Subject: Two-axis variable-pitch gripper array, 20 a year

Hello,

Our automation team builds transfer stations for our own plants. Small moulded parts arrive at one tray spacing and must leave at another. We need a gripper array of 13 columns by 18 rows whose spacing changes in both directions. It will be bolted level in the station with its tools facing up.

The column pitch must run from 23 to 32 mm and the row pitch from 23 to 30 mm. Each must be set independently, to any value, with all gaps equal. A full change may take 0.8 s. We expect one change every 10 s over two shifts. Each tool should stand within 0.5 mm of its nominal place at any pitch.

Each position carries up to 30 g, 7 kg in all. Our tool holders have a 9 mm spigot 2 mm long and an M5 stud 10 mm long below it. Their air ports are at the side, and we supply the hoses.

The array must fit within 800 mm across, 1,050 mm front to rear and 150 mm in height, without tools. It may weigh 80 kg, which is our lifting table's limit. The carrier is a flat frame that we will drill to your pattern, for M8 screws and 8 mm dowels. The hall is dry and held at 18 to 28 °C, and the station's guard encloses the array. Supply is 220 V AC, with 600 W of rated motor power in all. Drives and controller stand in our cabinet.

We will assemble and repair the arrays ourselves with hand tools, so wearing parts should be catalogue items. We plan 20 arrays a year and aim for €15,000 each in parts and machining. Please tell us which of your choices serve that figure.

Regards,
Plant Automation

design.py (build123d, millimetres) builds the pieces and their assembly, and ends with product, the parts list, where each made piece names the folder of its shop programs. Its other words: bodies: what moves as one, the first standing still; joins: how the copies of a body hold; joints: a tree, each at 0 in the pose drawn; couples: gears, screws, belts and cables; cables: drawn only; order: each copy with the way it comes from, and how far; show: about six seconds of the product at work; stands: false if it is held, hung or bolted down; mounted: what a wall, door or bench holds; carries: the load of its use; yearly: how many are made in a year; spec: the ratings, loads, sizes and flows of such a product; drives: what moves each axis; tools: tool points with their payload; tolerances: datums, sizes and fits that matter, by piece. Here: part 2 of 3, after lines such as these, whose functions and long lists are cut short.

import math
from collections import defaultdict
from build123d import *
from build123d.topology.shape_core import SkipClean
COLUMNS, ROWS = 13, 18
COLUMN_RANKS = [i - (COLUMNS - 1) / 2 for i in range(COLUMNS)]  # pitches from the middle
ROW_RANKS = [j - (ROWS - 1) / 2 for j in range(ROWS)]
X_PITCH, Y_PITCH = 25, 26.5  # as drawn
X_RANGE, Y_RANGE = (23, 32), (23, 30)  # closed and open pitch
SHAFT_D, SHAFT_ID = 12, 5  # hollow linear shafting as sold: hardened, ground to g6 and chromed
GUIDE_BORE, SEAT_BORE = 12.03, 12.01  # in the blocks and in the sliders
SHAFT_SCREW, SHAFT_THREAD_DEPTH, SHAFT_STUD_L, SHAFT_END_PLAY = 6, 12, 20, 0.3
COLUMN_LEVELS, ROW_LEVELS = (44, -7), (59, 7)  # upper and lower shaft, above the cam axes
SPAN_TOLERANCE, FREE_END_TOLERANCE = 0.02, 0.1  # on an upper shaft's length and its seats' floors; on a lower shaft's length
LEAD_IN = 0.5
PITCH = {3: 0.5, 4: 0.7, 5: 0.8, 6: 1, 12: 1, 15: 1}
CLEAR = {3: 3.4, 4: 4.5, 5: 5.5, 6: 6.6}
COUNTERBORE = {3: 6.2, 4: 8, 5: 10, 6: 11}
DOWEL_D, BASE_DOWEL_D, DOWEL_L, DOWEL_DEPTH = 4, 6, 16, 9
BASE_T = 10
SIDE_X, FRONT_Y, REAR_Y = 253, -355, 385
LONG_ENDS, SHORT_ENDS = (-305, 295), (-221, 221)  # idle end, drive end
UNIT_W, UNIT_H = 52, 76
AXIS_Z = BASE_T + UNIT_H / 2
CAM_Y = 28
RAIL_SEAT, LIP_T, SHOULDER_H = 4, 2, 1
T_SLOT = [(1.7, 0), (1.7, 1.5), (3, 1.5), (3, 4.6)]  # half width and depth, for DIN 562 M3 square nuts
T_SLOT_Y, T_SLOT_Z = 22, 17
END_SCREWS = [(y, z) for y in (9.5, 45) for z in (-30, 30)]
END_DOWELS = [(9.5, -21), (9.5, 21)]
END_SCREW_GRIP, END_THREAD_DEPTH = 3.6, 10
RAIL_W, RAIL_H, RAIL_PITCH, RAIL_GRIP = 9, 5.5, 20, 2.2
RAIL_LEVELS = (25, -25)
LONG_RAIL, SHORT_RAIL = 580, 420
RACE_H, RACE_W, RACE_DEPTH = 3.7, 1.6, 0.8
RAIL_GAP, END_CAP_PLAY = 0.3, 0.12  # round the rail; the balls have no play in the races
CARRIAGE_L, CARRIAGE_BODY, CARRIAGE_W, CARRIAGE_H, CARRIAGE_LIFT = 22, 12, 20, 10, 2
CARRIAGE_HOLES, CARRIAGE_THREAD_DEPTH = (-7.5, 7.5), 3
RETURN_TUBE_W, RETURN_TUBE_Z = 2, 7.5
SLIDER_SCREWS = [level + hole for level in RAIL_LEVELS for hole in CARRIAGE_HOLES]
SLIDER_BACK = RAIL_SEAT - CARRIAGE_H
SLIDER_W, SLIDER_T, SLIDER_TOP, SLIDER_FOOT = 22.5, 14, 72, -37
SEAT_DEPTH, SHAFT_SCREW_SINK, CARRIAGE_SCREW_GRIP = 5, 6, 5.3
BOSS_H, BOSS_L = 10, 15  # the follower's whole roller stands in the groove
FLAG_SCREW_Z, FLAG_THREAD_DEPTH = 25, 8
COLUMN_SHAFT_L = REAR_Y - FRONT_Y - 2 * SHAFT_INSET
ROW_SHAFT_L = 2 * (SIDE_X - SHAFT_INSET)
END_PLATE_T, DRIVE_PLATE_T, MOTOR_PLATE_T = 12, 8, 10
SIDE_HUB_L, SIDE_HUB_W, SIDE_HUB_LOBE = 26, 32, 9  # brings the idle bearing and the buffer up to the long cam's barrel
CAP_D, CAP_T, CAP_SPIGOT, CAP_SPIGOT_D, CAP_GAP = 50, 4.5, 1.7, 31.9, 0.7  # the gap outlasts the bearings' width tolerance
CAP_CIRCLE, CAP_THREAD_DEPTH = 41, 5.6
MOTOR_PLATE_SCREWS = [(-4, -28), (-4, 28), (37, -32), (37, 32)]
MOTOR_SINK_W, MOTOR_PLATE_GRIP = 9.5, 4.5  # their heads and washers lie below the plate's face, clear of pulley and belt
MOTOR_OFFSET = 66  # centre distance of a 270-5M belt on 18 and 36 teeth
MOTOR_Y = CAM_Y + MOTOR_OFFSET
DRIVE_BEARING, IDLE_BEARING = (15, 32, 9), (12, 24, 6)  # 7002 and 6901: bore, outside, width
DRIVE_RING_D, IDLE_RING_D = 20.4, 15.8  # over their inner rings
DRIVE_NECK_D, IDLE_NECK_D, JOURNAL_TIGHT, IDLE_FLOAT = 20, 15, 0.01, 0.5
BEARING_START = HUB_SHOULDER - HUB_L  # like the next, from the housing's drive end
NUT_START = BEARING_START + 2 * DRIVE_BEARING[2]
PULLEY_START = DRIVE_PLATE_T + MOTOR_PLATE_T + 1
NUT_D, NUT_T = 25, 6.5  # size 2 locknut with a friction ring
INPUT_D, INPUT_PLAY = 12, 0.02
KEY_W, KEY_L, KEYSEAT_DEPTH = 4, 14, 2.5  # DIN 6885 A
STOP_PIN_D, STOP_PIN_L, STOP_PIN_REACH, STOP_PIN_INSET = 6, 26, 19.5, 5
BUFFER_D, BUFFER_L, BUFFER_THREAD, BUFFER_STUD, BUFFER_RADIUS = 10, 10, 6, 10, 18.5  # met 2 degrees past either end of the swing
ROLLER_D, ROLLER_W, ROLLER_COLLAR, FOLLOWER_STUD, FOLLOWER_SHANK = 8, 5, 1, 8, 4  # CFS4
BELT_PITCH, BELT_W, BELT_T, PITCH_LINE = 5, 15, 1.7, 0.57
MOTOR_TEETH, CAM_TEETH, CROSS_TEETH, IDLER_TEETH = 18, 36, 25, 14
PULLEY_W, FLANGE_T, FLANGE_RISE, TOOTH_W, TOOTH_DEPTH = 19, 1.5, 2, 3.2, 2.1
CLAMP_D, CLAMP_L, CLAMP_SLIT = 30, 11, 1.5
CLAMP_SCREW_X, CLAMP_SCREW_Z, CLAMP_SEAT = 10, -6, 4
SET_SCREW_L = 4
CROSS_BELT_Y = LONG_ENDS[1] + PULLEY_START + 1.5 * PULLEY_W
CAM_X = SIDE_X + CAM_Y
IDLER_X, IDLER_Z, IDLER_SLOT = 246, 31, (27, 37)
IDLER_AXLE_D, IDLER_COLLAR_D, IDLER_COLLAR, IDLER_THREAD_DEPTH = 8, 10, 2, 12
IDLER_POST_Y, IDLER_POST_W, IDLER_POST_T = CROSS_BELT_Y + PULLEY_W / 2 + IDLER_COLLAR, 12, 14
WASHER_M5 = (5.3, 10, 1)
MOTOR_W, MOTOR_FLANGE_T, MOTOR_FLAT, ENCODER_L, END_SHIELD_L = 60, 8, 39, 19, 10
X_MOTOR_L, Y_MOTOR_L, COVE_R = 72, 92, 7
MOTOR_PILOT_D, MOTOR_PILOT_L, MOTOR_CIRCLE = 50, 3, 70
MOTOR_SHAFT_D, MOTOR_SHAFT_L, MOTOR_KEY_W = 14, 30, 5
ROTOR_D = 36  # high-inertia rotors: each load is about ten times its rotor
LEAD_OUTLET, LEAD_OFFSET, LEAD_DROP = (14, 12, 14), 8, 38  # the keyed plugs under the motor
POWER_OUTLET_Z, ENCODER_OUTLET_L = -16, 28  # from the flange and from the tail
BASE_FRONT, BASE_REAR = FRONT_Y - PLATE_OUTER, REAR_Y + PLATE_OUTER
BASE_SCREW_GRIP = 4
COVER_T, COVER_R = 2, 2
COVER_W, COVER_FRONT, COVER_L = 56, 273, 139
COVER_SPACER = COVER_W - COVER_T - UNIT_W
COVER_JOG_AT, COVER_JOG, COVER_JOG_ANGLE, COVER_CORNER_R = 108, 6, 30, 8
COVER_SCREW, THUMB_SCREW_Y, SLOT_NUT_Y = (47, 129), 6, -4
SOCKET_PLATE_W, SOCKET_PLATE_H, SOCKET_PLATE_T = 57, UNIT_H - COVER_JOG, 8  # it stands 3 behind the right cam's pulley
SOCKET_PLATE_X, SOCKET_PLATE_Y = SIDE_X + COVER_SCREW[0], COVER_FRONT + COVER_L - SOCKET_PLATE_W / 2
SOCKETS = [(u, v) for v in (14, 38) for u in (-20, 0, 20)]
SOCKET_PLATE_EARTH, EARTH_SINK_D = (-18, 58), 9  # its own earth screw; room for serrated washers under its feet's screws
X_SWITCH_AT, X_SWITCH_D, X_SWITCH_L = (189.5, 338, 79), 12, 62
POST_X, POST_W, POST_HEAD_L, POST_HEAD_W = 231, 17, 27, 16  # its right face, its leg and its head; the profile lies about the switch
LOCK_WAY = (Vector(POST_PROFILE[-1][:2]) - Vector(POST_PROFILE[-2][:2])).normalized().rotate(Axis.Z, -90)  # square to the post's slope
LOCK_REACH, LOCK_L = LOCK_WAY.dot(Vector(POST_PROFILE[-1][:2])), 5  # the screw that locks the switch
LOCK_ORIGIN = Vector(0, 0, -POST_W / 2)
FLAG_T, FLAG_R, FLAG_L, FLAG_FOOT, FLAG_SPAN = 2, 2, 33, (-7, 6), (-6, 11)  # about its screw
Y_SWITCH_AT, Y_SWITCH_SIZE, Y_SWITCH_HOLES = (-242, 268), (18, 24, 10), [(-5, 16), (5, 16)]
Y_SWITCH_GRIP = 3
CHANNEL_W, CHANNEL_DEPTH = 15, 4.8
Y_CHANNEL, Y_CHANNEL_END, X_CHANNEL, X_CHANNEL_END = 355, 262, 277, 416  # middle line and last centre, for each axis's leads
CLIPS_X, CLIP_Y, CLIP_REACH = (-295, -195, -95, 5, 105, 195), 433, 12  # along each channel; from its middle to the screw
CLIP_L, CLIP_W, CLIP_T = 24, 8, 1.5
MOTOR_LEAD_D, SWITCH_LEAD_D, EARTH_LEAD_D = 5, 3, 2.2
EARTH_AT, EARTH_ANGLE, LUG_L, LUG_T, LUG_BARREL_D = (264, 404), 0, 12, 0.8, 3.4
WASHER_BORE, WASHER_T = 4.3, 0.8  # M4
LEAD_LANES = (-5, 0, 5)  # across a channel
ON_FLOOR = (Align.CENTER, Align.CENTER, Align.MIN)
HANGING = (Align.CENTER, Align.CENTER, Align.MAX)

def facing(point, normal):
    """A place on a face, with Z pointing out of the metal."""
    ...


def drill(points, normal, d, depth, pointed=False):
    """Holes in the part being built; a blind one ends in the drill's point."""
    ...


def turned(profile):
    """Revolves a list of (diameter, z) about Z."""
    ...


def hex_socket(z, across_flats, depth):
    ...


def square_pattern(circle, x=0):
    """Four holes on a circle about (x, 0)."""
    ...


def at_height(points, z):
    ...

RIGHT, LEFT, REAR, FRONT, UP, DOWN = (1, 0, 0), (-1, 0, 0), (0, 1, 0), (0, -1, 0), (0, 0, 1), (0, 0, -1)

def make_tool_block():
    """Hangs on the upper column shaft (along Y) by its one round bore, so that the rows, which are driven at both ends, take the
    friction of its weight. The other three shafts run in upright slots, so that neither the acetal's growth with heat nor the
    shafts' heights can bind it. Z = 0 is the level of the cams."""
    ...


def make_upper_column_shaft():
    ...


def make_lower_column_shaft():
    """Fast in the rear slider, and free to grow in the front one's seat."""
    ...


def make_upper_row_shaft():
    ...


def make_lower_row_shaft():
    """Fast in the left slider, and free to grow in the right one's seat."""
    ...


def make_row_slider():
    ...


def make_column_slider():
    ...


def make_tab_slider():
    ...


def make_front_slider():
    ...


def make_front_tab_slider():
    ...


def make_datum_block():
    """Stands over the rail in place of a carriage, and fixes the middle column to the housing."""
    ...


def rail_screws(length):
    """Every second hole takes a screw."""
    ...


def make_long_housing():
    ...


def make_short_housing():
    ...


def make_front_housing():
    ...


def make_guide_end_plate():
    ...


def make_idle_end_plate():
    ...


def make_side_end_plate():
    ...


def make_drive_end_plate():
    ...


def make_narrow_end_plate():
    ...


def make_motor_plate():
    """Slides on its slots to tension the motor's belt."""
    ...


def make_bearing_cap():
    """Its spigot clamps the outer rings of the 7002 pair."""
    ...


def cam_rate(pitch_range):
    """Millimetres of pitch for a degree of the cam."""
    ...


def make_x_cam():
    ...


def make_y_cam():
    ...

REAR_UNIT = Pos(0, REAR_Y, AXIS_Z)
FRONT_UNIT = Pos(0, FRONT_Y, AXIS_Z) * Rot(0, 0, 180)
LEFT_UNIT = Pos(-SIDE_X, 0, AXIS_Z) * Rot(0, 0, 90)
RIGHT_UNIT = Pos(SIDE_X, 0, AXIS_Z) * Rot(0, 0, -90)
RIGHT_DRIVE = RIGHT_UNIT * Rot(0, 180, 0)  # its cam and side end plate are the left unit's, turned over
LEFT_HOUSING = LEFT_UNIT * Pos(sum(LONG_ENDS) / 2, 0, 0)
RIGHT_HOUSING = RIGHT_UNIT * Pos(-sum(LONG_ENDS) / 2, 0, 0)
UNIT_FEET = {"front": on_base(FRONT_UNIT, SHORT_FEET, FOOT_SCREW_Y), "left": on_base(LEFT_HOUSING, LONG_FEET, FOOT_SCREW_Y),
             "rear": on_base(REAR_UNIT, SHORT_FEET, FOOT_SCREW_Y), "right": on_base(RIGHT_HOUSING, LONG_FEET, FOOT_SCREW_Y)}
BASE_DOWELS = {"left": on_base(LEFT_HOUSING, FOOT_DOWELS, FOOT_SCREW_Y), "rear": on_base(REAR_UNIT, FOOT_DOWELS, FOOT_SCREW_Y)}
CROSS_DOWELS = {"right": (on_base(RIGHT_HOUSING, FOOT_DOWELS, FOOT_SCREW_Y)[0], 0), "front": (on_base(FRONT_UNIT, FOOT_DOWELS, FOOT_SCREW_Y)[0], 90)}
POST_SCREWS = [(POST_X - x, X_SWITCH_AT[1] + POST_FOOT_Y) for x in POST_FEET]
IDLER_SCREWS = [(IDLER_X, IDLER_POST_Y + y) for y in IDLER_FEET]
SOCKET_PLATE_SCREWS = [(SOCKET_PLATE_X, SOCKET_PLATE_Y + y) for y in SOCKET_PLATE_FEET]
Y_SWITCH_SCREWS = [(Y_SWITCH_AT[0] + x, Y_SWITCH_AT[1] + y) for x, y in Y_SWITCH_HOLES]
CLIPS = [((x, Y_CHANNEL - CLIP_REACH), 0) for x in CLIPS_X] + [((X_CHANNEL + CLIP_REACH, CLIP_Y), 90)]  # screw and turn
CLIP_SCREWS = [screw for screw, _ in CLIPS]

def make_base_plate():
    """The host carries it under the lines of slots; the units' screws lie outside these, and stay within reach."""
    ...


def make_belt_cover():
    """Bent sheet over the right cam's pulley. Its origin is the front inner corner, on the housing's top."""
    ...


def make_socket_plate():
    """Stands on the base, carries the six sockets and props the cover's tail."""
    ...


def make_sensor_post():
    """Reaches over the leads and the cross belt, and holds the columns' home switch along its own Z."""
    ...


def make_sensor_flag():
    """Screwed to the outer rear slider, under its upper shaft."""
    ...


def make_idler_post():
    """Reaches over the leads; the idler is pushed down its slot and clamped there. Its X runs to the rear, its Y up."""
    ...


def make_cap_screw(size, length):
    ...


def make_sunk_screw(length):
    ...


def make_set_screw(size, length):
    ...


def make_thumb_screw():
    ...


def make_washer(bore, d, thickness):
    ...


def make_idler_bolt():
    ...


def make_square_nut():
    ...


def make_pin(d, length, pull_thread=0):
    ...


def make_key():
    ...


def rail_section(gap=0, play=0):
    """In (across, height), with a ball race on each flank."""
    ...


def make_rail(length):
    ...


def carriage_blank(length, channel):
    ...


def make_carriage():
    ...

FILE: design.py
def make_carriage_end_caps():
    """The carriage's moulded ball return: two end caps and the tubes between them."""
    channel = rail_section(RAIL_GAP, END_CAP_PLAY)
    with BuildPart() as caps:
        carriage_blank(CARRIAGE_L, channel)
        split(bisect_by=Plane.XY.offset(CARRIAGE_H - 0.3), keep=Keep.BOTTOM)
        Box(CARRIAGE_BODY, CARRIAGE_W, CARRIAGE_H, align=ON_FLOOR, mode=Mode.SUBTRACT)
        with Locations((0, RETURN_TUBE_Z, RACE_H), (0, -RETURN_TUBE_Z, RACE_H)):
            Box(CARRIAGE_BODY, RETURN_TUBE_W, RETURN_TUBE_W)
    return caps.part


def make_cam_follower():
    # its roller turns on needles, and is drawn in one with the stud
    top = ROLLER_COLLAR + ROLLER_W
    with BuildPart() as follower:
        turned([(0, -FOLLOWER_STUD), (4, -FOLLOWER_STUD), (4, 0), (7, 0), (7, ROLLER_COLLAR), (ROLLER_D, ROLLER_COLLAR),
                (ROLLER_D, top), (7, top), (7, top + ROLLER_COLLAR), (0, top + ROLLER_COLLAR)])
        hex_socket(top + ROLLER_COLLAR, 2, 2)
    return follower.part


def make_inner_ring(bearing, ring_d):
    with BuildPart() as ring:
        Cylinder(ring_d / 2, bearing[2], align=ON_FLOOR)
        Hole(bearing[0] / 2)
    return ring.part


def make_outer_ring(bearing, ring_d):
    """With the room of the balls."""
    with BuildPart() as ring:
        Cylinder(bearing[1] / 2, bearing[2], align=ON_FLOOR)
        chamfer(ring.edges().filter_by(GeomType.CIRCLE), 0.3)
        Hole(ring_d / 2 + 0.05)
    return ring.part


def make_locknut():
    with BuildPart() as nut:
        turned([(15, 0), (DRIVE_NECK_D, 0), (NUT_D, 1.3), (NUT_D, NUT_T), (15, NUT_T)])
        with PolarLocations(NUT_D / 2, 4):
            Box(4, 4, NUT_T, align=ON_FLOOR, mode=Mode.SUBTRACT)
    return nut.part


def make_stop_buffer():
    with BuildPart() as buffer:
        Cylinder(BUFFER_D / 2, BUFFER_L, align=ON_FLOOR)
        Cylinder(BUFFER_THREAD / 2, BUFFER_STUD, align=HANGING)
        hex_socket(BUFFER_L, 3, 2.5)
    return buffer.part


def tip_radius(teeth):
    return teeth * BELT_PITCH / math.tau - PITCH_LINE


def toothed_rim(teeth, flanged=True):
    """Adds an HTD 5M rim to the part being built."""
    radius = tip_radius(teeth)
    with BuildSketch(mode=Mode.PRIVATE) as rim:
        Circle(radius)
        with PolarLocations(radius, teeth):
            SlotOverall(2 * TOOTH_DEPTH, TOOTH_W, mode=Mode.SUBTRACT)
    extrude(rim.sketch, PULLEY_W)
    if flanged:
        with Locations((0, 0, 0), (0, 0, PULLEY_W - FLANGE_T)):
            Cylinder(radius + FLANGE_RISE, FLANGE_T, align=ON_FLOOR)


def make_keyed_pulley(teeth, bore, key_w):
    with BuildPart() as pulley:
        toothed_rim(teeth)
        Hole(bore / 2)
        Box(bore / 2 + key_w / 2 - 0.2, key_w, PULLEY_W, align=(Align.MIN, Align.CENTER, Align.MIN), mode=Mode.SUBTRACT)
        drill([(-tip_radius(teeth), 0, PULLEY_W / 2)], LEFT, 3, tip_radius(teeth))
    return pulley.part


def make_clamp_pulley():
    """Its slit hub sets the right cam in phase with the left. It has no flanges, so the belt slides on; the idler beside it guides the belt."""
    with BuildPart() as pulley:
        Cylinder(CLAMP_D / 2, CLAMP_L, align=HANGING)
        Box(CLAMP_D, CLAMP_SLIT, CLAMP_L, align=(Align.MAX, Align.CENTER, Align.MAX), mode=Mode.SUBTRACT)
        Box(CLAMP_D, CLAMP_D, 1, align=(Align.MAX, Align.CENTER, Align.MAX), mode=Mode.SUBTRACT)
        mouth = [(-CLAMP_SCREW_X, -CLAMP_D / 2, CLAMP_SCREW_Z)]
        drill(mouth, FRONT, 4, CLAMP_D)
        drill(mouth, FRONT, CLEAR[4], CLAMP_D / 2)
        drill(mouth, FRONT, 7.5, CLAMP_D / 2 - CLAMP_SEAT)
        toothed_rim(CROSS_TEETH, flanged=False)
        Hole(INPUT_D / 2)
    return pulley.part


def make_idler_wheel():
    """With the room of its two ball bearings."""
    with BuildPart() as wheel:
        toothed_rim(IDLER_TEETH)
        Hole(IDLER_AXLE_D / 2 + 0.05)
    return wheel.part


def make_idler_axle():
    """Its collar at the tapped end lies on the post."""
    with BuildPart() as axle:
        turned([(0, -IDLER_COLLAR), (IDLER_COLLAR_D, -IDLER_COLLAR), (IDLER_COLLAR_D, -0.05), (IDLER_AXLE_D, -0.05), (IDLER_AXLE_D, PULLEY_W + 0.05),
                (IDLER_COLLAR_D, PULLEY_W + 0.05), (IDLER_COLLAR_D, PULLEY_W + IDLER_COLLAR), (0, PULLEY_W + IDLER_COLLAR)])
        drill([(0, 0, -IDLER_COLLAR)], DOWN, 5, IDLER_THREAD_DEPTH)
        hex_socket(PULLEY_W + IDLER_COLLAR, 4, 3)
    return axle.part


def belt_loop(wheels, grow):
    """The face inside a band that runs counter-clockwise round (x, y, radius)."""
    wheels = [(Vector(x, y), r + grow) for x, y, r in wheels]
    spans = []
    for (a, ra), (b, rb) in zip(wheels, wheels[1:] + wheels[:1]):
        outward = (b - a).normalized().rotate(Axis.Z, -math.degrees(math.acos((ra - rb) / (b - a).length)))
        spans.append((a + outward * ra, b + outward * rb))
    with BuildSketch() as loop:
        with BuildLine():
            for (start, end), (following, _) in zip(spans, spans[1:] + spans[:1]):
                Line(start, end)
                TangentArc(end, following, tangent=end - start)
        make_face()
    return loop.sketch


def belt(wheels):
    # the belt's back is drawn without its teeth
    outside, inside = belt_loop(wheels, BELT_T), belt_loop(wheels, 0)
    with BuildPart() as band:
        extrude(outside, BELT_W / 2, both=True)
        extrude(inside, BELT_W / 2, both=True, mode=Mode.SUBTRACT)
    return band.part


def make_motor_belt():
    return belt([(0, 0, tip_radius(CAM_TEETH)), (MOTOR_OFFSET, 0, tip_radius(MOTOR_TEETH))])


def make_cross_belt():
    radius = tip_radius(CROSS_TEETH)
    return belt([(-CAM_X, 0, radius), (IDLER_X, IDLER_Z - AXIS_Z, tip_radius(IDLER_TEETH)), (CAM_X, 0, radius)])


def make_servo(length):
    """Case and stator. The flange's face is Z = 0, and the leads leave under it toward +Z."""
    body_l = length - MOTOR_FLANGE_T
    with BuildPart() as case:
        with BuildSketch() as frame:
            Rectangle(MOTOR_W, MOTOR_W)
            chamfer(frame.vertices(), 4)
        extrude(amount=-length)
        with BuildSketch(Plane.XY.offset(-MOTOR_FLANGE_T)):  # coves for the flange screws
            with GridLocations(MOTOR_FLAT + 20, MOTOR_FLAT + 20, 2, 2):
                RectangleRounded(20, 20, COVE_R)
        extrude(amount=-body_l, mode=Mode.SUBTRACT)
        chamfer(case.faces().sort_by(Axis.Z)[0].edges(), 1)
        for z in (-MOTOR_FLANGE_T - 1, ENCODER_L + END_SHIELD_L - length, ENCODER_L - length):  # seams
            with BuildSketch(Plane.XY.offset(z)):
                Rectangle(MOTOR_W, MOTOR_W)
                Rectangle(MOTOR_W - 1, MOTOR_W - 1, mode=Mode.SUBTRACT)
            extrude(amount=-0.6, mode=Mode.SUBTRACT)
        drill([(MOTOR_FLAT / 2 - 5, MOTOR_W / 2, 6 - length)], REAR, 6, 2)  # the encoder cover's screw
        drill([(MOTOR_FLAT / 2 - 4, MOTOR_W / 2, ENCODER_L + 7 - length)], REAR, 2.5, 2)  # the end shield's
        Cylinder(MOTOR_PILOT_D / 2 - 0.01, MOTOR_PILOT_L, align=ON_FLOOR)
        drill(at_height(square_pattern(MOTOR_CIRCLE), 0), UP, CLEAR[5], MOTOR_FLANGE_T)
        with Locations((-LEAD_OFFSET, 0.5 - MOTOR_W / 2, POWER_OUTLET_Z), (LEAD_OFFSET, 0.5 - MOTOR_W / 2, ENCODER_OUTLET_L - length)):
            Box(*LEAD_OUTLET, align=(Align.CENTER, Align.MAX, Align.MAX))
        drill([(0, 0, MOTOR_PILOT_L)], UP, MOTOR_SHAFT_D + 0.1, length - ENCODER_L + MOTOR_PILOT_L)
        drill([(0, 0, -MOTOR_FLANGE_T + 0.05)], UP, ROTOR_D + 1, body_l - ENCODER_L - END_SHIELD_L + 0.1)
    return case.part


def make_rotor(length):
    with BuildPart() as rotor:
        core_end, tail = ENCODER_L + END_SHIELD_L - length, ENCODER_L + 1 - length
        turned([(0, tail), (MOTOR_SHAFT_D, tail), (MOTOR_SHAFT_D, core_end), (ROTOR_D, core_end), (ROTOR_D, -MOTOR_FLANGE_T),
                (MOTOR_SHAFT_D, -MOTOR_FLANGE_T), (MOTOR_SHAFT_D, MOTOR_SHAFT_L - LEAD_IN), (MOTOR_SHAFT_D - 2 * LEAD_IN, MOTOR_SHAFT_L), (0, MOTOR_SHAFT_L)])
        with BuildSketch(Plane.YZ):
            with Locations((0, MOTOR_SHAFT_L - PULLEY_W / 2)):
                SlotOverall(16, MOTOR_KEY_W, rotation=90)
        extrude(amount=MOTOR_SHAFT_D / 2 + 2)
    return rotor.part


def make_x_home_switch():
    """M12 barrel; it senses at Z = 0."""
    with BuildPart() as switch:
        Cylinder(X_SWITCH_D / 2, X_SWITCH_L, align=ON_FLOOR)
        chamfer(switch.edges().filter_by(GeomType.CIRCLE), LEAD_IN)
    return switch.part


def make_y_home_switch():
    """Flat block; it senses at Y = 0."""
    with BuildPart() as switch:
        Box(*Y_SWITCH_SIZE, align=(Align.CENTER, Align.MIN, Align.MIN))
        fillet(switch.edges().filter_by(Axis.Z), 1)
        with Locations(*at_height(Y_SWITCH_HOLES, Y_SWITCH_SIZE[2])):
            CounterBoreHole(CLEAR[3] / 2, COUNTERBORE[3] / 2, Y_SWITCH_SIZE[2] - Y_SWITCH_GRIP)
    return switch.part


def make_socket():
    """M12 x 1 panel connector to IEC 61076-2, with its key."""
    with BuildPart() as socket:
        with BuildSketch():
            RegularPolygon(15 / 2, 6, major_radius=False)
        extrude(amount=3)
        Cylinder(12 / 2, 12, align=ON_FLOOR)
        Cylinder(12 / 2, SOCKET_PLATE_T, align=HANGING)
        drill([(0, 0, 12)], UP, 9, 8)
        with Locations((0, 4.2, 4)):
            Box(1.5, 1.5, 7, align=ON_FLOOR)
    return socket.part


def make_earth_lug():
    """Crimped ring terminal; its wire leaves along X."""
    with BuildPart() as lug:
        Cylinder(8 / 2, LUG_T, align=ON_FLOOR)
        Box(LUG_L, LUG_BARREL_D, LUG_T, align=(Align.MIN, Align.CENTER, Align.MIN))
        with Locations(facing((LUG_L, 0, (LUG_T + LUG_BARREL_D) / 2), RIGHT)):
            Cylinder(LUG_BARREL_D / 2, LUG_L / 2, align=HANGING)
        Hole(WASHER_BORE / 2)
    return lug.part


def make_cable_clip():
    """Lies across a channel, on the leads; its origin is under its screw."""
    with BuildPart() as clip:
        with Locations((0, -CLIP_W / 2, 0)):
            Box(CLIP_W, CLIP_L, CLIP_T, align=(Align.CENTER, Align.MIN, Align.MIN))
        fillet(clip.edges().filter_by(Axis.Z), 1)
        drill([(0, 0, CLIP_T)], UP, CLEAR[3], CLIP_T)
    return clip.part


# ---------------------------------------------------------------- where the copies go
PLACES, BODIES = defaultdict(list), defaultdict(list, frame=[])
JOINS, JOINTS, COUPLES = [], [], []
ALONG_UNIT = Plane.YZ.location  # a piece's Z along the unit's X, its X outward
ON_SEAT = Pos(0, RAIL_SEAT, 0) * Rot(90, 0, 0)  # a piece's Z away from the rail seat


def copy_of(piece, place, body="frame"):
    """Enters one copy and gives its name."""
    PLACES[piece].append(place)
    name = f"{piece}-{len(PLACES[piece])}"
    BODIES[body].append(name)
    return name


def spot(place, point=(0, 0, 0)):
    return [round(v, 4) for v in (place * Pos(*point)).position]


def heading(place, way):
    return [round(b - a, 4) for a, b in zip(place.position, (place * Pos(*way)).position)]


def put(copies, way, travel, place=Location()):
    return {"put": copies, "from": heading(place, way), "travel": travel}


def screws(piece, place, points, way, bodies=None, travel=30):
    """The step that drives a screw at each point, from the given way."""
    bodies = bodies or ["frame"] * len(points)
    return put([copy_of(piece, place * facing(p, way), body) for p, body in zip(points, bodies)], way, travel, place)


def column_body(rank):
    return f"column {COLUMN_RANKS.index(rank) + 1}" if rank else "frame"


def row_body(rank):
    return f"row {ROW_RANKS.index(rank) + 1}"


def hinge(body, place, **more):
    """A body that turns about the Z of its place; a positive angle opens the pitch."""
    JOINTS.append({"name": body, "type": "hinge", "on": "frame", "moves": body, "at": spot(place), "axis": heading(place, DOWN), **more})


def guide_steps(unit, piece, housing_place, size, rail, stations):
    """Housing, rails and carriages. A station is a slider's place along the unit, and its body."""
    name = copy_of(piece, housing_place)
    steps = [{"put": [name]},
             put([copy_of(f"{size} rail", housing_place * Pos(0, 0, z) * ON_SEAT) for z in RAIL_LEVELS], FRONT, 20, unit),
             screws("Screw M3x8", housing_place, [(x, RAIL_SEAT - RAIL_GRIP, z) for z in RAIL_LEVELS for x in rail_screws(rail)], FRONT)]
    carriages = [copy_of(part, unit * Pos(x, 0, z) * ON_SEAT, body) for x, body in stations if body != "frame"
                 for z in RAIL_LEVELS for part in ("Carriage", "Carriage end caps")]
    return name, steps + [put(carriages, RIGHT, rail + 30, unit)]


def end_plate_steps(plate, place, housing_name, dowels=True):
    steps = [screws("Screw M4x12", place, at_height(END_SCREWS, END_SCREW_GRIP), UP)]
    if dowels:
        pins = [copy_of("Dowel", place * Pos(x, y, -DOWEL_L / 2)) for x, y in END_DOWELS]
        JOINS.extend([pin, housing_name, "press"] for pin in pins)
        steps.insert(0, put(pins, UP, 30, place))
    return steps


def cam_place(unit, pitch, pitch_range):
    """The cam's grooves meet the followers at the angle of the pitch as drawn."""
    angle = (pitch - sum(pitch_range) / 2) / cam_rate(pitch_range)
    return unit * Pos(0, CAM_Y, 0) * ALONG_UNIT * Rot(0, 0, 180 - angle)


def bearing(kind, place, body):
    return [copy_of(f"{kind} bearing inner ring", place, body), copy_of(f"{kind} bearing outer ring", place)]


def cam_steps_in(unit, housing_name, ends, piece, body, axis, plate_piece):
    """The cam with its bearings, stop and both end plates."""
    idle_piece, hub = ("Side end plate", SIDE_HUB_L) if piece == "Y cam" else ("Idle end plate", 0)
    drive_end, idle_end = unit * Pos(ends[1], 0, 0) * ALONG_UNIT, unit * Pos(ends[0], 0, 0) * Rot(0, 180, 0) * ALONG_UNIT
    name = copy_of(piece, axis, body)
    pin = copy_of("Stop pin", axis * facing((0, STOP_PIN_REACH - STOP_PIN_L, ends[0] + hub + STOP_PIN_INSET), REAR), body)
    plate, idle_plate = copy_of(plate_piece, drive_end), copy_of(idle_piece, idle_end)
    pair = [bearing("Drive", axis * Pos(0, 0, ends[1] + BEARING_START + k * DRIVE_BEARING[2]), body) for k in range(2)]
    floating = bearing("Idle", axis * Pos(0, 0, ends[0] + hub - IDLE_FLOAT - IDLE_BEARING[2]), body)
    JOINS.extend([[pin, name, "press"], [floating[0], name, "press"]])
    cap = drive_end * Pos(CAM_Y, 0, DRIVE_PLATE_T + CAP_GAP)
    spindle = [{"put": [name]}, put([pin], REAR, 40, axis), put(floating, DOWN, 20, axis), put([plate], UP, 90, axis),
               put(pair[0], UP, 80, axis), put(pair[1], UP, 80, axis),
               put([copy_of("Locknut", axis * Pos(0, 0, ends[1] + NUT_START), body)], UP, 60, axis),
               put([copy_of("Bearing cap", cap)], UP, 60, axis),
               screws("Screw M3x10", cap, at_height(square_pattern(CAP_CIRCLE), CAP_T), UP)]
    closure = [{"put": [idle_plate]}, screws("Stop buffer", idle_end, [(CAM_Y, -BUFFER_RADIUS, -hub)], DOWN)]
    return name, [{"group": f"{body} spindle", "steps": spindle}, put([f"@{body} spindle"], UP, ends[1] - ends[0] + 30, axis),
                  *end_plate_steps(plate, drive_end, housing_name),
                  {"group": f"{body} idle end", "steps": closure}, put([f"@{body} idle end"], DOWN, 30, axis),
                  *end_plate_steps(idle_plate, idle_end, housing_name)]


def slider_steps(unit, stations, pieces, followers):
    """Sliders onto their carriages, each pressed down on its ledge as it is screwed; gives the steps and each body's cam follower."""
    steps, plain, rollers = [], [], {}
    for (x, body), piece in zip(stations, pieces):
        name = copy_of(piece, unit * Pos(x, SLIDER_BACK, 0), body)
        if body == "frame":
            steps.append(put([copy_of("Datum block", unit * Pos(x, 0, z) * ON_SEAT) for z in RAIL_LEVELS], FRONT, 40, unit))
        if followers and body != "frame":
            rollers[body] = copy_of("Cam follower", unit * facing((x, SLIDER_BACK + BOSS_L, 0), REAR), body)
            steps += [{"group": f"{name} with follower", "steps": [{"put": [name]}, put([rollers[body]], REAR, 20, unit)]},
                      put([f"@{name} with follower"], FRONT, 40, unit)]
        else:
            plain.append(name)
    if plain:
        steps.append(put(plain, FRONT, 40, unit))
    for piece, fixed in (("Screw M3x8", False), ("Screw M3x20", True)):
        heads = [((x, SLIDER_BACK - CARRIAGE_SCREW_GRIP, z), body) for x, body in stations if (body == "frame") == fixed for z in SLIDER_SCREWS]
        if heads:
            steps.append(screws(piece, unit, [p for p, _ in heads], FRONT, [body for _, body in heads]))
    return steps, rollers


def pulley_steps(piece, place, bore, body, key=True):
    """A keyed pulley and its set screw; gives its name and the steps."""
    steps = []
    if key:
        steps.append(put([copy_of("Key", place * Pos(INPUT_D / 2 - KEYSEAT_DEPTH, 0, PULLEY_W / 2), body)], RIGHT, 50, place))
    name = copy_of(piece, place, body)
    return name, steps + [put([name], UP, 50, place), screws("Set screw", place, [(-bore / 2 - SET_SCREW_L, 0, PULLEY_W / 2)], LEFT, [body])]


def motor_steps(letter, unit, ends, axis):
    """Motor plate, servo, both pulleys and the belt of one drive."""
    plate = unit * Pos(ends[1] + DRIVE_PLATE_T, 0, 0) * ALONG_UNIT
    motor = plate * Pos(MOTOR_Y, 0, 0)
    rotor, cam_body, rotor_body = motor * Rot(0, 0, -90), f"{letter} cam", f"{letter} rotor"
    steps = [put([copy_of("Motor plate", plate)], UP, 60, plate),
             screws("Washer M4", plate, at_height(MOTOR_PLATE_SCREWS, MOTOR_PLATE_GRIP), UP),
             screws("Screw M4x12", plate, at_height(MOTOR_PLATE_SCREWS, MOTOR_PLATE_GRIP + WASHER_T), UP),
             put([copy_of(f"{letter} servo motor", motor), copy_of(f"{letter} servo rotor", rotor, rotor_body)], DOWN, 50, motor),
             screws("Screw M5x16", motor, at_height(square_pattern(MOTOR_CIRCLE), -MOTOR_FLANGE_T), DOWN)]
    large, large_steps = pulley_steps("Cam pulley", axis * Pos(0, 0, ends[1] + PULLEY_START), INPUT_D, cam_body)
    small, small_steps = pulley_steps("Motor pulley", rotor * Pos(0, 0, PULLEY_START - DRIVE_PLATE_T), MOTOR_SHAFT_D, rotor_body, key=False)
    band = copy_of("Motor belt", plate * Pos(CAM_Y, 0, PULLEY_START - DRIVE_PLATE_T + PULLEY_W / 2))
    hinge(rotor_body, motor)
    COUPLES.append({"follows": rotor_body, "drive": cam_body, "ratio": CAM_TEETH / MOTOR_TEETH, "between": [small, large], "belt": band})
    # the endless belt is looped over the cam pulley and slid on together with the motor pulley
    return motor, steps + large_steps + small_steps + [{"put": [band], "in_place": "wound"}]


def cam_range(pitch, pitch_range):
    """From closed to open; the stop pin meets its buffer 2 degrees further."""
    return [round((p - pitch) / cam_rate(pitch_range), 2) for p in pitch_range]


def cam_driven(cam_body, cam_name, axis, ranks, body_of, rollers, pitch, pitch_range, way):
    """The cam's hinge, and a slide for each row or column that its grooves move."""
    rate = cam_rate(pitch_range)
    hinge(cam_body, axis, range=cam_range(pitch, pitch_range))
    for rank in filter(None, ranks):
        body = body_of(rank)
        JOINTS.append({"name": body, "type": "slide", "on": "frame", "moves": body, "axis": way,
                       "at": spot(PLACES["Carriage"][int(BODIES[body][0].split("-")[1]) - 1], (0, 0, RACE_H)),
                       "range": sorted(rank * (p - pitch) for p in pitch_range)})
        COUPLES.append({"follows": body, "drive": cam_body, "ratio": rank * rate, "between": [rollers[body], cam_name], "left": rank < 0})


def shaft_screws(unit, stations, level):
    heads = [(x, SLIDER_BACK - SHAFT_SCREW_SINK, level) for x, _ in stations]
    return screws("Screw M6x12", unit, heads, REAR, [body for _, body in stations], travel=UNIT_W + 30)

def shaft_studs(unit, stations, level):
    """Locked in the sliders with strong thread lock, flush with their backs; a threaded sleeve in the seat centres each while it cures."""
    return screws("Shaft stud", unit, [(x, SLIDER_BACK - SHAFT_STUD_L, level) for x, _ in stations], FRONT, [body for _, body in stations])


def from_below(piece, points, under=0):
    return screws(piece, Location(), at_height(points, BASE_T - BASE_SCREW_GRIP - under), DOWN)


def unit_fixings(side, housing_name):
    """A unit's dowels and screws, through the base."""
    pins = [copy_of("Pull dowel", Pos(x, y, BASE_T - DOWEL_L / 2)) for x, y in BASE_DOWELS.get(side) or CROSS_DOWELS[side][:1]]
    JOINS.extend([pin, housing_name, "press"] for pin in pins)
    return [put(pins, DOWN, 30), from_below("Screw M5x12", UNIT_FEET[side])]


rear_stations = [(rank * X_PITCH, column_body(rank)) for rank in COLUMN_RANKS]
left_stations = [(rank * Y_PITCH, row_body(rank)) for rank in ROW_RANKS]
front_stations = [(-x, body) for x, body in rear_stations]
right_stations = [(-x, body) for x, body in left_stations]

# Rear unit: drives the columns
x_axis = cam_place(REAR_UNIT, X_PITCH, X_RANGE)
rear_housing, rear_unit = guide_steps(REAR_UNIT, "Short housing", REAR_UNIT, "Short", SHORT_RAIL, rear_stations)
x_cam, more = cam_steps_in(REAR_UNIT, rear_housing, SHORT_ENDS, "X cam", "X cam", x_axis, "Drive end plate")
rear_unit += more
more, rollers = slider_steps(REAR_UNIT, rear_stations, ["Tab slider" if rank == 1 else "Column slider" for rank in COLUMN_RANKS], followers=True)
rear_unit += more + [shaft_studs(REAR_UNIT, rear_stations, COLUMN_LEVELS[1])]
cam_driven("X cam", x_cam, x_axis, COLUMN_RANKS, column_body, rollers, X_PITCH, X_RANGE, RIGHT)
x_motor, more = motor_steps("X", REAR_UNIT, SHORT_ENDS, x_axis)
flag_x, flag_body = rear_stations[-1]
flag_place = REAR_UNIT * Pos(flag_x, SLIDER_BACK - SLIDER_T, FLAG_SCREW_Z)
rear_unit += more + [put([copy_of("Sensor flag", flag_place, flag_body)], FRONT, 20),
                     screws("Screw M3x8", flag_place, [(0, -FLAG_T, 0)], FRONT, [flag_body])]

# Front unit: guides the columns
front_housing, front_unit = guide_steps(FRONT_UNIT, "Front housing", FRONT_UNIT, "Short", SHORT_RAIL, front_stations)
for turn in (0, 180):
    end = FRONT_UNIT * Rot(0, turn, 0) * Pos(SHORT_ENDS[1], 0, 0) * ALONG_UNIT
    guide_plate = copy_of("Guide end plate", end)
    front_unit += [put([guide_plate], UP, 20, end), *end_plate_steps(guide_plate, end, front_housing, dowels=False)]
front_unit += slider_steps(FRONT_UNIT, front_stations, ["Front slider" if rank else "Front tab slider" for rank in COLUMN_RANKS], followers=False)[0]

# Left unit: drives the rows and the cross belt
left_axis = cam_place(LEFT_UNIT, Y_PITCH, Y_RANGE)
cross_seat = Pos(0, 0, CROSS_BELT_Y - PULLEY_W / 2)
left_housing, left_unit = guide_steps(LEFT_UNIT, "Long housing", LEFT_HOUSING, "Long", LONG_RAIL, left_stations)
left_cam, more = cam_steps_in(LEFT_UNIT, left_housing, LONG_ENDS, "Y cam", "Y cam", left_axis, "Drive end plate")
left_unit += more
more, rollers = slider_steps(LEFT_UNIT, left_stations, ["Row slider"] * ROWS, followers=True)
left_unit += more + [shaft_studs(LEFT_UNIT, left_stations, ROW_LEVELS[1])]
cam_driven("Y cam", left_cam, left_axis, ROW_RANKS, row_body, rollers, Y_PITCH, Y_RANGE, REAR)
y_motor, more = motor_steps("Y", LEFT_UNIT, LONG_ENDS, left_axis)
left_unit += more
cross_pulley, more = pulley_steps("Cross pulley", left_axis * cross_seat, INPUT_D, "Y cam")
left_unit += more

right_axis = cam_place(RIGHT_DRIVE, Y_PITCH, Y_RANGE)
thumb_place = Pos(SIDE_X + UNIT_W, COVER_FRONT + THUMB_SCREW_Y, AXIS_Z + T_SLOT_Z) * ALONG_UNIT
right_housing, right_unit = guide_steps(RIGHT_UNIT, "Long housing", RIGHT_HOUSING, "Long", LONG_RAIL, right_stations)
top_nut = Pos(SIDE_X + T_SLOT_Y, COVER_FRONT + SLOT_NUT_Y, BASE_T + UNIT_H)  # a spare, locked in the top slot before the cover
right_unit += [put([copy_of("Square nut", place * Pos(0, 0, -T_SLOT[1][1])) for place in (thumb_place, top_nut)], REAR, 40),
               screws("Set screw", top_nut, [(0, 0, SET_SCREW_L - T_SLOT[-1][1])], UP)]
right_cam, more = cam_steps_in(RIGHT_DRIVE, right_housing, LONG_ENDS, "Y cam", "right Y cam", right_axis, "Narrow end plate")
right_unit += more + slider_steps(RIGHT_UNIT, right_stations, ["Row slider"] * ROWS, followers=True)[0]
clamp_place = right_axis * cross_seat * Rot(0, 0, 180)  # its screw faces up at mid stroke
clamp_pulley = copy_of("Clamp pulley", clamp_place, "right Y cam")
right_unit += [put([clamp_pulley], REAR, 50),
               screws("Screw M4x12", clamp_place, [(-CLAMP_SCREW_X, -CLAMP_SEAT, CLAMP_SCREW_Z)], FRONT, ["right Y cam"])]
JOINS.append([clamp_pulley, right_cam, "clamp"])

# Cross belt: endless; the idler is set inside it and pushed down with 24 N, which gives 100 N in each run
cross_belt = copy_of("Cross belt", Pos(0, CROSS_BELT_Y, AXIS_Z) * Rot(90, 0, 0))
idler_place = facing((IDLER_X, IDLER_POST_Y - IDLER_COLLAR, IDLER_Z), FRONT)
idler = [copy_of("Idler wheel", idler_place, "idler"), copy_of("Idler axle", idler_place)]
hinge("right Y cam", right_axis, range=cam_range(Y_PITCH, Y_RANGE))
hinge("idler", facing((IDLER_X, CROSS_BELT_Y, IDLER_Z), REAR))
COUPLES.extend([{"follows": "right Y cam", "drive": "Y cam", "ratio": 1, "between": [clamp_pulley, cross_pulley], "belt": cross_belt},
                {"follows": "idler", "drive": "Y cam", "ratio": CROSS_TEETH / IDLER_TEETH, "between": [idler[0], cross_pulley], "belt": cross_belt}])
post_back = (IDLER_X, IDLER_POST_Y + IDLER_POST_T, IDLER_Z)
belt_steps = [{"put": [cross_belt], "in_place": "wound"},
              {"group": "tensioner", "steps": [
                  {"put": [copy_of("Idler post", Pos(IDLER_X, IDLER_POST_Y, BASE_T) * ALONG_UNIT)]}, put(idler, FRONT, 30),
                  screws("Washer M5", Location(), [post_back], REAR), screws("Idler bolt", Pos(0, WASHER_M5[2], 0), [post_back], REAR)]},
              {"put": ["@tensioner"], "path": [[-2, 0, 10], [0, 120, 0]]}, from_below("Screw M4x12", IDLER_SCREWS)]

column_shafts = [copy_of(f"{tier} column shaft", facing((x, (FRONT_Y + REAR_Y) / 2 + y, AXIS_Z + z), REAR), body)
                 for x, body in rear_stations for tier, y, z in zip(("Upper", "Lower"), (0, SHAFT_END_PLAY / 2), COLUMN_LEVELS)]
row_shafts, blocks = [], []
for j, (y, row) in enumerate(left_stations, 1):
    row_shafts += [copy_of(f"{tier} row shaft", facing((x, y, AXIS_Z + z), LEFT), row)
                   for tier, x, z in zip(("Upper", "Lower"), (0, -SHAFT_END_PLAY / 2), ROW_LEVELS)]
    for i, (x, column) in enumerate(rear_stations, 1):
        body = f"block {i}/{j}"
        blocks.append(copy_of("Tool block", Pos(x, y, AXIS_Z), body))
        JOINTS.append({"name": body, "type": "slide", "on": column, "moves": body, "at": [x, y, AXIS_Z + COLUMN_LEVELS[0]], "axis": REAR,
                       "range": sorted(ROW_RANKS[j - 1] * (p - Y_PITCH) for p in Y_RANGE)})
        COUPLES.append({"follows": body, "drive": row, "ratio": 1, "between": [blocks[-1], row_shafts[-2]]})

post_place = Pos(POST_X, *X_SWITCH_AT[1:]) * ALONG_UNIT
socket_plate = Pos(SOCKET_PLATE_X, SOCKET_PLATE_Y, BASE_T) * ALONG_UNIT
cover_place = Pos(SIDE_X, COVER_FRONT, BASE_T + UNIT_H)
earth_places = [Pos(*EARTH_AT, BASE_T) * Rot(0, 0, EARTH_ANGLE), socket_plate * Pos(*SOCKET_PLATE_EARTH, -SOCKET_PLATE_T / 2) * Rot(180, 0, 0)]
SOCKET_KINDS = ["Switch socket", "Encoder socket", "Power socket", "Switch socket", "Power socket", "Encoder socket"]  # the rows' below, the columns' above


def earth_steps(place):
    return [screws("Earth washer", place, [(0, 0, 0)], UP), put([copy_of("Earth lug", place * Pos(0, 0, WASHER_T))], UP, 20, place),
            screws("Earth screw", place, [(0, 0, WASHER_T + LUG_T)], UP)]


# Followers, buffers, the lower shafts, and the screws of carriages, shafts, pulleys and flag go in with medium thread lock
# The leads are no steps of the order: they are laid in the channels before their clips, and plugged in before the cover goes on
# The grid is built on a shop fixture: a nest plate in the base's window, pinned to the host's dowel holes, in which the blocks stand at the
# pitch and height as drawn. Each shaft is passed through them singly, and they hold its free end in line for the right or front unit
ORDER = [
    {"put": [copy_of("Base plate", Location())]},
    put([copy_of("Cable clip", Pos(x, y, BASE_T) * Rot(0, 0, turn)) for (x, y), turn in CLIPS], UP, 20),
    screws("Screw M3x8", Location(), at_height(CLIP_SCREWS, BASE_T + CLIP_T), UP),
    *earth_steps(earth_places[0]),
    {"group": "left unit", "steps": left_unit}, put(["@left unit"], UP, 130), *unit_fixings("left", left_housing),
    put(blocks, UP, 130),
    put(row_shafts, RIGHT, ROW_SHAFT_L + 80), shaft_screws(LEFT_UNIT, left_stations, ROW_LEVELS[0]),
    {"group": "right unit", "steps": right_unit}, put(["@right unit"], RIGHT, 90),
    shaft_screws(RIGHT_UNIT, right_stations, ROW_LEVELS[0]), *unit_fixings("right", right_housing),
    *belt_steps,
    {"group": "rear unit", "steps": rear_unit}, put(["@rear unit"], REAR, 120), *unit_fixings("rear", rear_housing),
    put(column_shafts, FRONT, COLUMN_SHAFT_L + 80), shaft_screws(REAR_UNIT, rear_stations, COLUMN_LEVELS[0]),
    {"group": "front unit", "steps": front_unit}, put(["@front unit"], FRONT, 90),
    shaft_screws(FRONT_UNIT, front_stations, COLUMN_LEVELS[0]), *unit_fixings("front", front_housing),
    {"group": "column switch", "steps": [
        {"put": [copy_of("Sensor post", post_place)]},
        put([copy_of("X home switch", Pos(*X_SWITCH_AT) * ALONG_UNIT)], RIGHT, 60),
        screws("Switch lock screw", post_place, [LOCK_ORIGIN + LOCK_WAY * (X_SWITCH_D / 2 + LOCK_L)], LOCK_WAY)]},
    put(["@column switch"], UP, 120), from_below("Screw M4x12", POST_SCREWS),
    put([copy_of("Y home switch", Pos(*Y_SWITCH_AT, BASE_T))], UP, 130),
    screws("Screw M3x8", Location(), at_height(Y_SWITCH_SCREWS, BASE_T + Y_SWITCH_GRIP), UP),
    {"group": "sockets", "steps": [
        {"put": [copy_of("Socket plate", socket_plate)]},
        put([copy_of(kind, socket_plate * Pos(u, v, SOCKET_PLATE_T / 2)) for kind, (u, v) in zip(SOCKET_KINDS, SOCKETS)], RIGHT, 20),
        *earth_steps(earth_places[1])]},
    put(["@sockets"], RIGHT, 40), from_below("Earth washer", SOCKET_PLATE_SCREWS), from_below("Bonding screw", SOCKET_PLATE_SCREWS, WASHER_T),
    put([copy_of("Spacer", thumb_place)], RIGHT, 20),
    put([copy_of("Belt cover", cover_place)], UP, 100),
    screws("Cover screw", cover_place, [(*COVER_SCREW, COVER_T - COVER_JOG)], UP),
    put([copy_of("Thumb screw", thumb_place * Pos(0, 0, COVER_W - UNIT_W))], RIGHT, 20),
]


def lead(d, finish, socket, *points, below=0):
    """A fixed lead through (point, direction) pairs, to the back of a socket."""
    u, v = SOCKETS[socket]
    end = (spot(socket_plate, (u, v - below, -SOCKET_PLATE_T / 2)), RIGHT)
    return {"d": d, "finish": finish, "through": [["frame", point, way] for point, way in (*points, end)]}


def power_outlet(motor):
    return spot(motor, (-LEAD_OFFSET, -LEAD_DROP, POWER_OUTLET_Z)), heading(motor, UP)


def encoder_outlet(motor, length):
    return spot(motor, (LEAD_OFFSET, -LEAD_DROP, ENCODER_OUTLET_L - length)), heading(motor, UP)


def y_lane(k, d, start, end):
    """Along the base's long channel, under the clips and both posts."""
    return [((x, Y_CHANNEL + LEAD_LANES[k], BASE_T - CHANNEL_DEPTH + d / 2), RIGHT) for x in (start, *[x for x in CLIPS_X if x > start], end)]


def x_lane(k):
    """Through the short channel, under its clip and well clear of the X cam's pulley."""
    return [((X_CHANNEL + LEAD_LANES[k], y, BASE_T - CHANNEL_DEPTH + MOTOR_LEAD_D / 2), FRONT) for y in (BASE_REAR, CLIP_Y - CLIP_W / 2)]


def lug_outlet(place):
    return spot(place, (LUG_L, 0, WASHER_T + (LUG_T + LUG_BARREL_D) / 2)), heading(place, RIGHT)


def copies(piece, shape):
    return [place * shape for place in PLACES[piece]]


if __name__ == "__main__":
    assembly = Compound(children=[
        *copies("Base plate", make_base_plate()),  # Base plate
        *copies("X cam", make_x_cam()),  # X cam
        *copies("Long housing", make_long_housing()),  # Long housing
        *copies("Short housing", make_short_housing()),  # Short housing
        *copies("Front housing", make_front_housing()),  # Front housing
        *copies("Guide end plate", make_guide_end_plate()),  # Guide end plate
        *copies("Idle end plate", make_idle_end_plate()),  # Idle end plate
        *copies("Side end plate", make_side_end_plate()),  # Side end plate
        *copies("Drive end plate", make_drive_end_plate()),  # Drive end plate
        *copies("Narrow end plate", make_narrow_end_plate()),  # Narrow end plate
        *copies("Motor plate", make_motor_plate()),  # Motor plate
        *copies("Bearing cap", make_bearing_cap()),  # Bearing cap
        *copies("Row slider", make_row_slider()),  # Row slider
        *copies("Column slider", make_column_slider()),  # Column slider
        *copies("Tab slider", make_tab_slider()),  # Tab slider
        *copies("Front slider", make_front_slider()),  # Front slider
        *copies("Front tab slider", make_front_tab_slider()),  # Front tab slider
        *copies("Datum block", make_datum_block()),  # Datum block
        *copies("Upper column shaft", make_upper_column_shaft()),  # Upper column shaft
        *copies("Lower column shaft", make_lower_column_shaft()),  # Lower column shaft
        *copies("Upper row shaft", make_upper_row_shaft()),  # Upper row shaft
        *copies("Lower row shaft", make_lower_row_shaft()),  # Lower row shaft
        *copies("Tool block", make_tool_block()),  # Tool block
        *copies("Belt cover", make_belt_cover()),  # Belt cover
        *copies("Socket plate", make_socket_plate()),  # Socket plate
        *copies("Sensor post", make_sensor_post()),  # Sensor post
        *copies("Sensor flag", make_sensor_flag()),  # Sensor flag
        *copies("Idler post", make_idler_post()),  # Idler post
        *copies("Y cam", make_y_cam()),  # Y cam
        *copies("Long rail", make_rail(LONG_RAIL)),  # Long rail
        *copies("Short rail", make_rail(SHORT_RAIL)),  # Short rail
        *copies("Carriage", make_carriage()),  # Carriage
        *copies("Carriage end caps", make_carriage_end_caps()),  # Carriage end caps
        *copies("Cam follower", make_cam_follower()),  # Cam follower
        *copies("Drive bearing inner ring", make_inner_ring(DRIVE_BEARING, DRIVE_RING_D)),  # Drive bearing inner ring
        *copies("Drive bearing outer ring", make_outer_ring(DRIVE_BEARING, DRIVE_RING_D)),  # Drive bearing outer ring
        *copies("Idle bearing inner ring", make_inner_ring(IDLE_BEARING, IDLE_RING_D)),  # Idle bearing inner ring
        *copies("Idle bearing outer ring", make_outer_ring(IDLE_BEARING, IDLE_RING_D)),  # Idle bearing outer ring
        *copies("Locknut", make_locknut()),  # Locknut
        *copies("Stop pin", make_pin(STOP_PIN_D, STOP_PIN_L)),  # Stop pin
        *copies("Stop buffer", make_stop_buffer()),  # Stop buffer
        *copies("X servo motor", make_servo(X_MOTOR_L)),  # X servo motor
        *copies("X servo rotor", make_rotor(X_MOTOR_L)),  # X servo rotor
        *copies("Y servo motor", make_servo(Y_MOTOR_L)),  # Y servo motor
        *copies("Y servo rotor", make_rotor(Y_MOTOR_L)),  # Y servo rotor
        *copies("Motor pulley", make_keyed_pulley(MOTOR_TEETH, MOTOR_SHAFT_D, MOTOR_KEY_W)),  # Motor pulley
        *copies("Cam pulley", make_keyed_pulley(CAM_TEETH, INPUT_D, KEY_W)),  # Cam pulley
        *copies("Cross pulley", make_keyed_pulley(CROSS_TEETH, INPUT_D, KEY_W)),  # Cross pulley
        *copies("Clamp pulley", make_clamp_pulley()),  # Clamp pulley
        *copies("Motor belt", make_motor_belt()),  # Motor belt
        *copies("Cross belt", make_cross_belt()),  # Cross belt
        *copies("Idler wheel", make_idler_wheel()),  # Idler wheel
        *copies("Idler axle", make_idler_axle()),  # Idler axle
        *copies("Idler bolt", make_idler_bolt()),  # Idler bolt
        *copies("Key", make_key()),  # Key
        *copies("X home switch", make_x_home_switch()),  # X home switch
        *copies("Switch lock screw", make_set_screw(3, LOCK_L)),  # Switch lock screw
        *copies("Y home switch", make_y_home_switch()),  # Y home switch
        *copies("Power socket", make_socket()),  # Power socket
        *copies("Encoder socket", make_socket()),  # Encoder socket
        *copies("Switch socket", make_socket()),  # Switch socket
        *copies("Cable clip", make_cable_clip()),  # Cable clip
        *copies("Earth lug", make_earth_lug()),  # Earth lug
        *copies("Earth screw", make_cap_screw(4, 8)),  # Earth screw
        *copies("Bonding screw", make_cap_screw(4, 12)),  # Bonding screw
        *copies("Dowel", make_pin(DOWEL_D, DOWEL_L)),  # Dowel
        *copies("Pull dowel", make_pin(BASE_DOWEL_D, DOWEL_L, pull_thread=4)),  # Pull dowel
        *copies("Set screw", make_set_screw(3, SET_SCREW_L)),  # Set screw
        *copies("Shaft stud", make_set_screw(SHAFT_SCREW, SHAFT_STUD_L)),  # Shaft stud
        *copies("Cover screw", make_sunk_screw(8)),  # Cover screw
        *copies("Thumb screw", make_thumb_screw()),  # Thumb screw
        *copies("Spacer", make_washer(3.2, 9, COVER_SPACER)),  # Spacer
        *copies("Washer M4", make_washer(WASHER_BORE, 9, WASHER_T)),  # Washer M4
        *copies("Washer M5", make_washer(*WASHER_M5)),  # Washer M5
        *copies("Earth washer", make_washer(WASHER_BORE, 8, WASHER_T)),  # Earth washer
        *copies("Square nut", make_square_nut()),  # Square nut
        *copies("Screw M3x8", make_cap_screw(3, 8)),  # Screw M3x8
        *copies("Screw M3x10", make_cap_screw(3, 10)),  # Screw M3x10
        *copies("Screw M3x20", make_cap_screw(3, 20)),  # Screw M3x20
        *copies("Screw M4x12", make_cap_screw(4, 12)),  # Screw M4x12
        *copies("Screw M5x12", make_cap_screw(5, 12)),  # Screw M5x12
        *copies("Screw M5x16", make_cap_screw(5, 16)),  # Screw M5x16
        *copies("Screw M6x12", make_cap_screw(6, 12)),  # Screw M6x12
    ])


# ---------------------------------------------------------------- the product
def made(names, material, finish, **more):
    return {name: {"folder": name.lower().replace(" ", "_"), "material": material, "finish": finish, **more} for name in names}


def bought(what, material, finish, grams, *threads):
    return {"bought": what, "material": material, "finish": finish, "grams": grams, **({"threads": list(threads)} if threads else {})}


def thread(size, start, end, male=False):
    return {"male": male, "d": size, "pitch": PITCH[size], "from": start, "to": end}


def stud(size, length):
    return thread(size, (0, 0, 0), (0, 0, -length), male=True)


def keyed_pulley(teeth, bore, grams):
    return bought(f"timing pulley HTD 5M, {teeth} teeth, 15 mm belt, flanges {2 * (tip_radius(teeth) + FLANGE_RISE):.0f}, bore {bore} H7 with keyway",
                  "aluminium", "aluminium", grams, thread(3, (-tip_radius(teeth), 0, PULLEY_W / 2), (-bore / 2, 0, PULLEY_W / 2)))


def shaft_limits(length, tolerance):
    """From one end face to the other."""
    wall = (SHAFT_D + SHAFT_SCREW) / 4
    return {"datums": [(0, wall, length / 2)], "features": [{"at": (0, wall, -length / 2), "place": tolerance}]}


def slider_limits(level):
    """From the face on the carriages to the floor of the upper shaft's seat."""
    floor = ((SEAT_BORE + CLEAR[SHAFT_SCREW]) / 4, SEAT_DEPTH - SLIDER_T, level)
    return {"datums": [(0, 0, RAIL_LEVELS[0])], "features": [{"at": floor, "place": SPAN_TOLERANCE}]}


SILVER, BLACK = "#e9edf0 anodised aluminium", "#2b2e33 anodised aluminium"
X_SERVO = "AC servo motor 200 W 220 V, high inertia, 60 mm flange, 0.64 N m rated, 2.2 N m peak, 3000 rpm, with 17-bit encoder"
Y_SERVO = "AC servo motor 400 W 220 V, high inertia, 60 mm flange, 1.27 N m rated, 3.8 N m peak, 3000 rpm, with 17-bit encoder"
CARRIAGE = "miniature linear guide carriage, size 9, short block 20 x 10 x 22, light preload Z1, low-drag end seals, matched to its rail"
IDLER = f"toothed idler HTD 5M, {IDLER_TEETH} teeth, 15 mm belt, flanged, with two ball bearings on an axle tapped M5"
SHAFT_LENGTHS = {"column": COLUMN_SHAFT_L, "row": ROW_SHAFT_L}
X_CLOSED, X_OPEN = cam_range(X_PITCH, X_RANGE)
Y_CLOSED, Y_OPEN = cam_range(Y_PITCH, Y_RANGE)

product = {
    "name": "XY variable pitch gripper array",
    "yearly": 20,
    "pieces": {
        **made(["Base plate", "Guide end plate", "Idle end plate", "Side end plate", "Drive end plate", "Motor plate",
                "Datum block", "Socket plate"], "aluminium 6061-T6", SILVER),
        **made(["Sensor post"], "aluminium 6061-T6", SILVER, threads=[thread(12, (0, 0, 0), (0, 0, -POST_HEAD_L))]),
        **made(["Long housing", "Short housing", "Front housing"], "aluminium 6063-T6", SILVER),
        **made(["Row slider", "Column slider", "Tab slider", "Front slider", "Front tab slider", "Narrow end plate", "Idler post"],
               "aluminium 6061-T6", BLACK),
        **made(["Upper column shaft", "Lower column shaft", "Upper row shaft", "Lower row shaft"], "hardened shaft steel", "chrome"),
        **made(["X cam", "Y cam"], "alloy steel 42CrMo4", "steel"),
        **made(["Bearing cap"], "steel C45", "blackened steel"),
        **made(["Tool block"], "acetal (POM)", "#2a2b2e plastic"),
        **made(["Belt cover"], "structural steel S355", "#3c424b paint"),
        **made(["Sensor flag"], "structural steel S355", "zinc steel"),
        "Long rail": bought(f"miniature linear guide rail, size 9, 9 x 5.5, {LONG_RAIL} long", "stainless steel", "steel", 190),
        "Short rail": bought(f"miniature linear guide rail, size 9, 9 x 5.5, {SHORT_RAIL} long", "stainless steel", "steel", 138),
        "Carriage": bought(CARRIAGE, "stainless steel", "steel", 11,
                           *[thread(3, (0, y, CARRIAGE_H), (0, y, CARRIAGE_H - CARRIAGE_THREAD_DEPTH)) for y in CARRIAGE_HOLES]),
        "Carriage end caps": bought(CARRIAGE, "acetal (POM)", "#2b3f9e plastic", 1),
        "Cam follower": bought("needle roller cam follower CFS4, roller 8 x 5, M4 stud", "bearing steel 100Cr6", "steel", 3,
                               thread(4, (0, 0, -FOLLOWER_SHANK), (0, 0, -FOLLOWER_STUD), male=True)),
        "Drive bearing inner ring": bought("angular contact ball bearing 7002, 15 x 32 x 9, matched back to back", "bearing steel 100Cr6", "steel", 10),
        "Drive bearing outer ring": bought("angular contact ball bearing 7002, 15 x 32 x 9, matched back to back", "bearing steel 100Cr6", "steel", 22),
        "Idle bearing inner ring": {"bought": "BEARING 6901"},
        "Idle bearing outer ring": {"bought": "BEARING 6901"},
        "Locknut": bought("bearing locknut M15 x 1 with friction ring, 25 x 6.5", "steel", "steel", 13, thread(15, (0, 0, 0), (0, 0, NUT_T))),
        "Stop pin": bought("hardened dowel pin ISO 8734, 6 m6 x 26", "bearing steel 100Cr6", "steel", 5.7),
        "Stop buffer": bought("stop pin 10.9 with urethane buffer sleeve 10 x 10, M6 stud", "steel", "#c8862b plastic", 6,
                              stud(BUFFER_THREAD, BUFFER_STUD)),
        "X servo motor": bought(X_SERVO, "aluminium", "#3d474d paint", 590),
        "X servo rotor": bought(X_SERVO, "steel", "steel", 335),
        "Y servo motor": bought(Y_SERVO, "aluminium", "#3d474d paint", 800),
        "Y servo rotor": bought(Y_SERVO, "steel", "steel", 495),
        "Motor pulley": keyed_pulley(MOTOR_TEETH, MOTOR_SHAFT_D, 19),
        "Cam pulley": keyed_pulley(CAM_TEETH, INPUT_D, 115),
        "Cross pulley": keyed_pulley(CROSS_TEETH, INPUT_D, 49),
        "Clamp pulley": bought(f"timing pulley HTD 5M, {CROSS_TEETH} teeth, 15 mm belt, no flanges, clamping hub, bore 12 H7", "aluminium", "aluminium", 60,
                               thread(4, (-CLAMP_SCREW_X, CLAMP_SLIT / 2, CLAMP_SCREW_Z), (-CLAMP_SCREW_X, 10, CLAMP_SCREW_Z))),
        "Motor belt": bought("toothed belt HTD 270-5M, 15 mm wide", "rubber CR", "#3a3f47 plastic", 16),
        "Cross belt": bought("toothed belt HTD 1250-5M, 15 mm wide", "rubber CR", "#3a3f47 plastic", 72),
        "Idler wheel": bought(IDLER, "aluminium", BLACK, 15),
        "Idler axle": bought(IDLER, "steel", "blackened steel", 8, thread(5, (0, 0, -IDLER_COLLAR), (0, 0, IDLER_THREAD_DEPTH - IDLER_COLLAR))),
        "Idler bolt": {"bought": "ISO4017 M5x25", "finish": "blackened steel"},
        "Washer M5": {"bought": "ISO7089 M5"},
        "Shaft stud": {"bought": f"ISO4026 M{SHAFT_SCREW}x{SHAFT_STUD_L}"},
        "Key": bought("parallel key DIN 6885 A 4 x 4 x 14", "steel C45", "steel", 2),
        "X home switch": bought("inductive proximity home switch M12 x 1, 4 mm, PNP, 24 V 0.3 W", "brass", "chrome", 30,
                                thread(12, (0, 0, 0), (0, 0, X_SWITCH_L), male=True)),
        "Switch lock screw": bought("set screw M3 x 5 with nylon tip", "steel", "steel", 0.2, stud(3, LOCK_L)),
        "Y home switch": bought("inductive proximity home switch, flat block, all-metal 4 mm, PNP, 24 V 0.3 W", "zinc", "#b9bcc0 paint", 18),
        "Power socket": bought("panel connector M12 S-coded, pins, potted, 3 + PE, 630 V 12 A", "brass", "chrome", 14, stud(12, SOCKET_PLATE_T)),
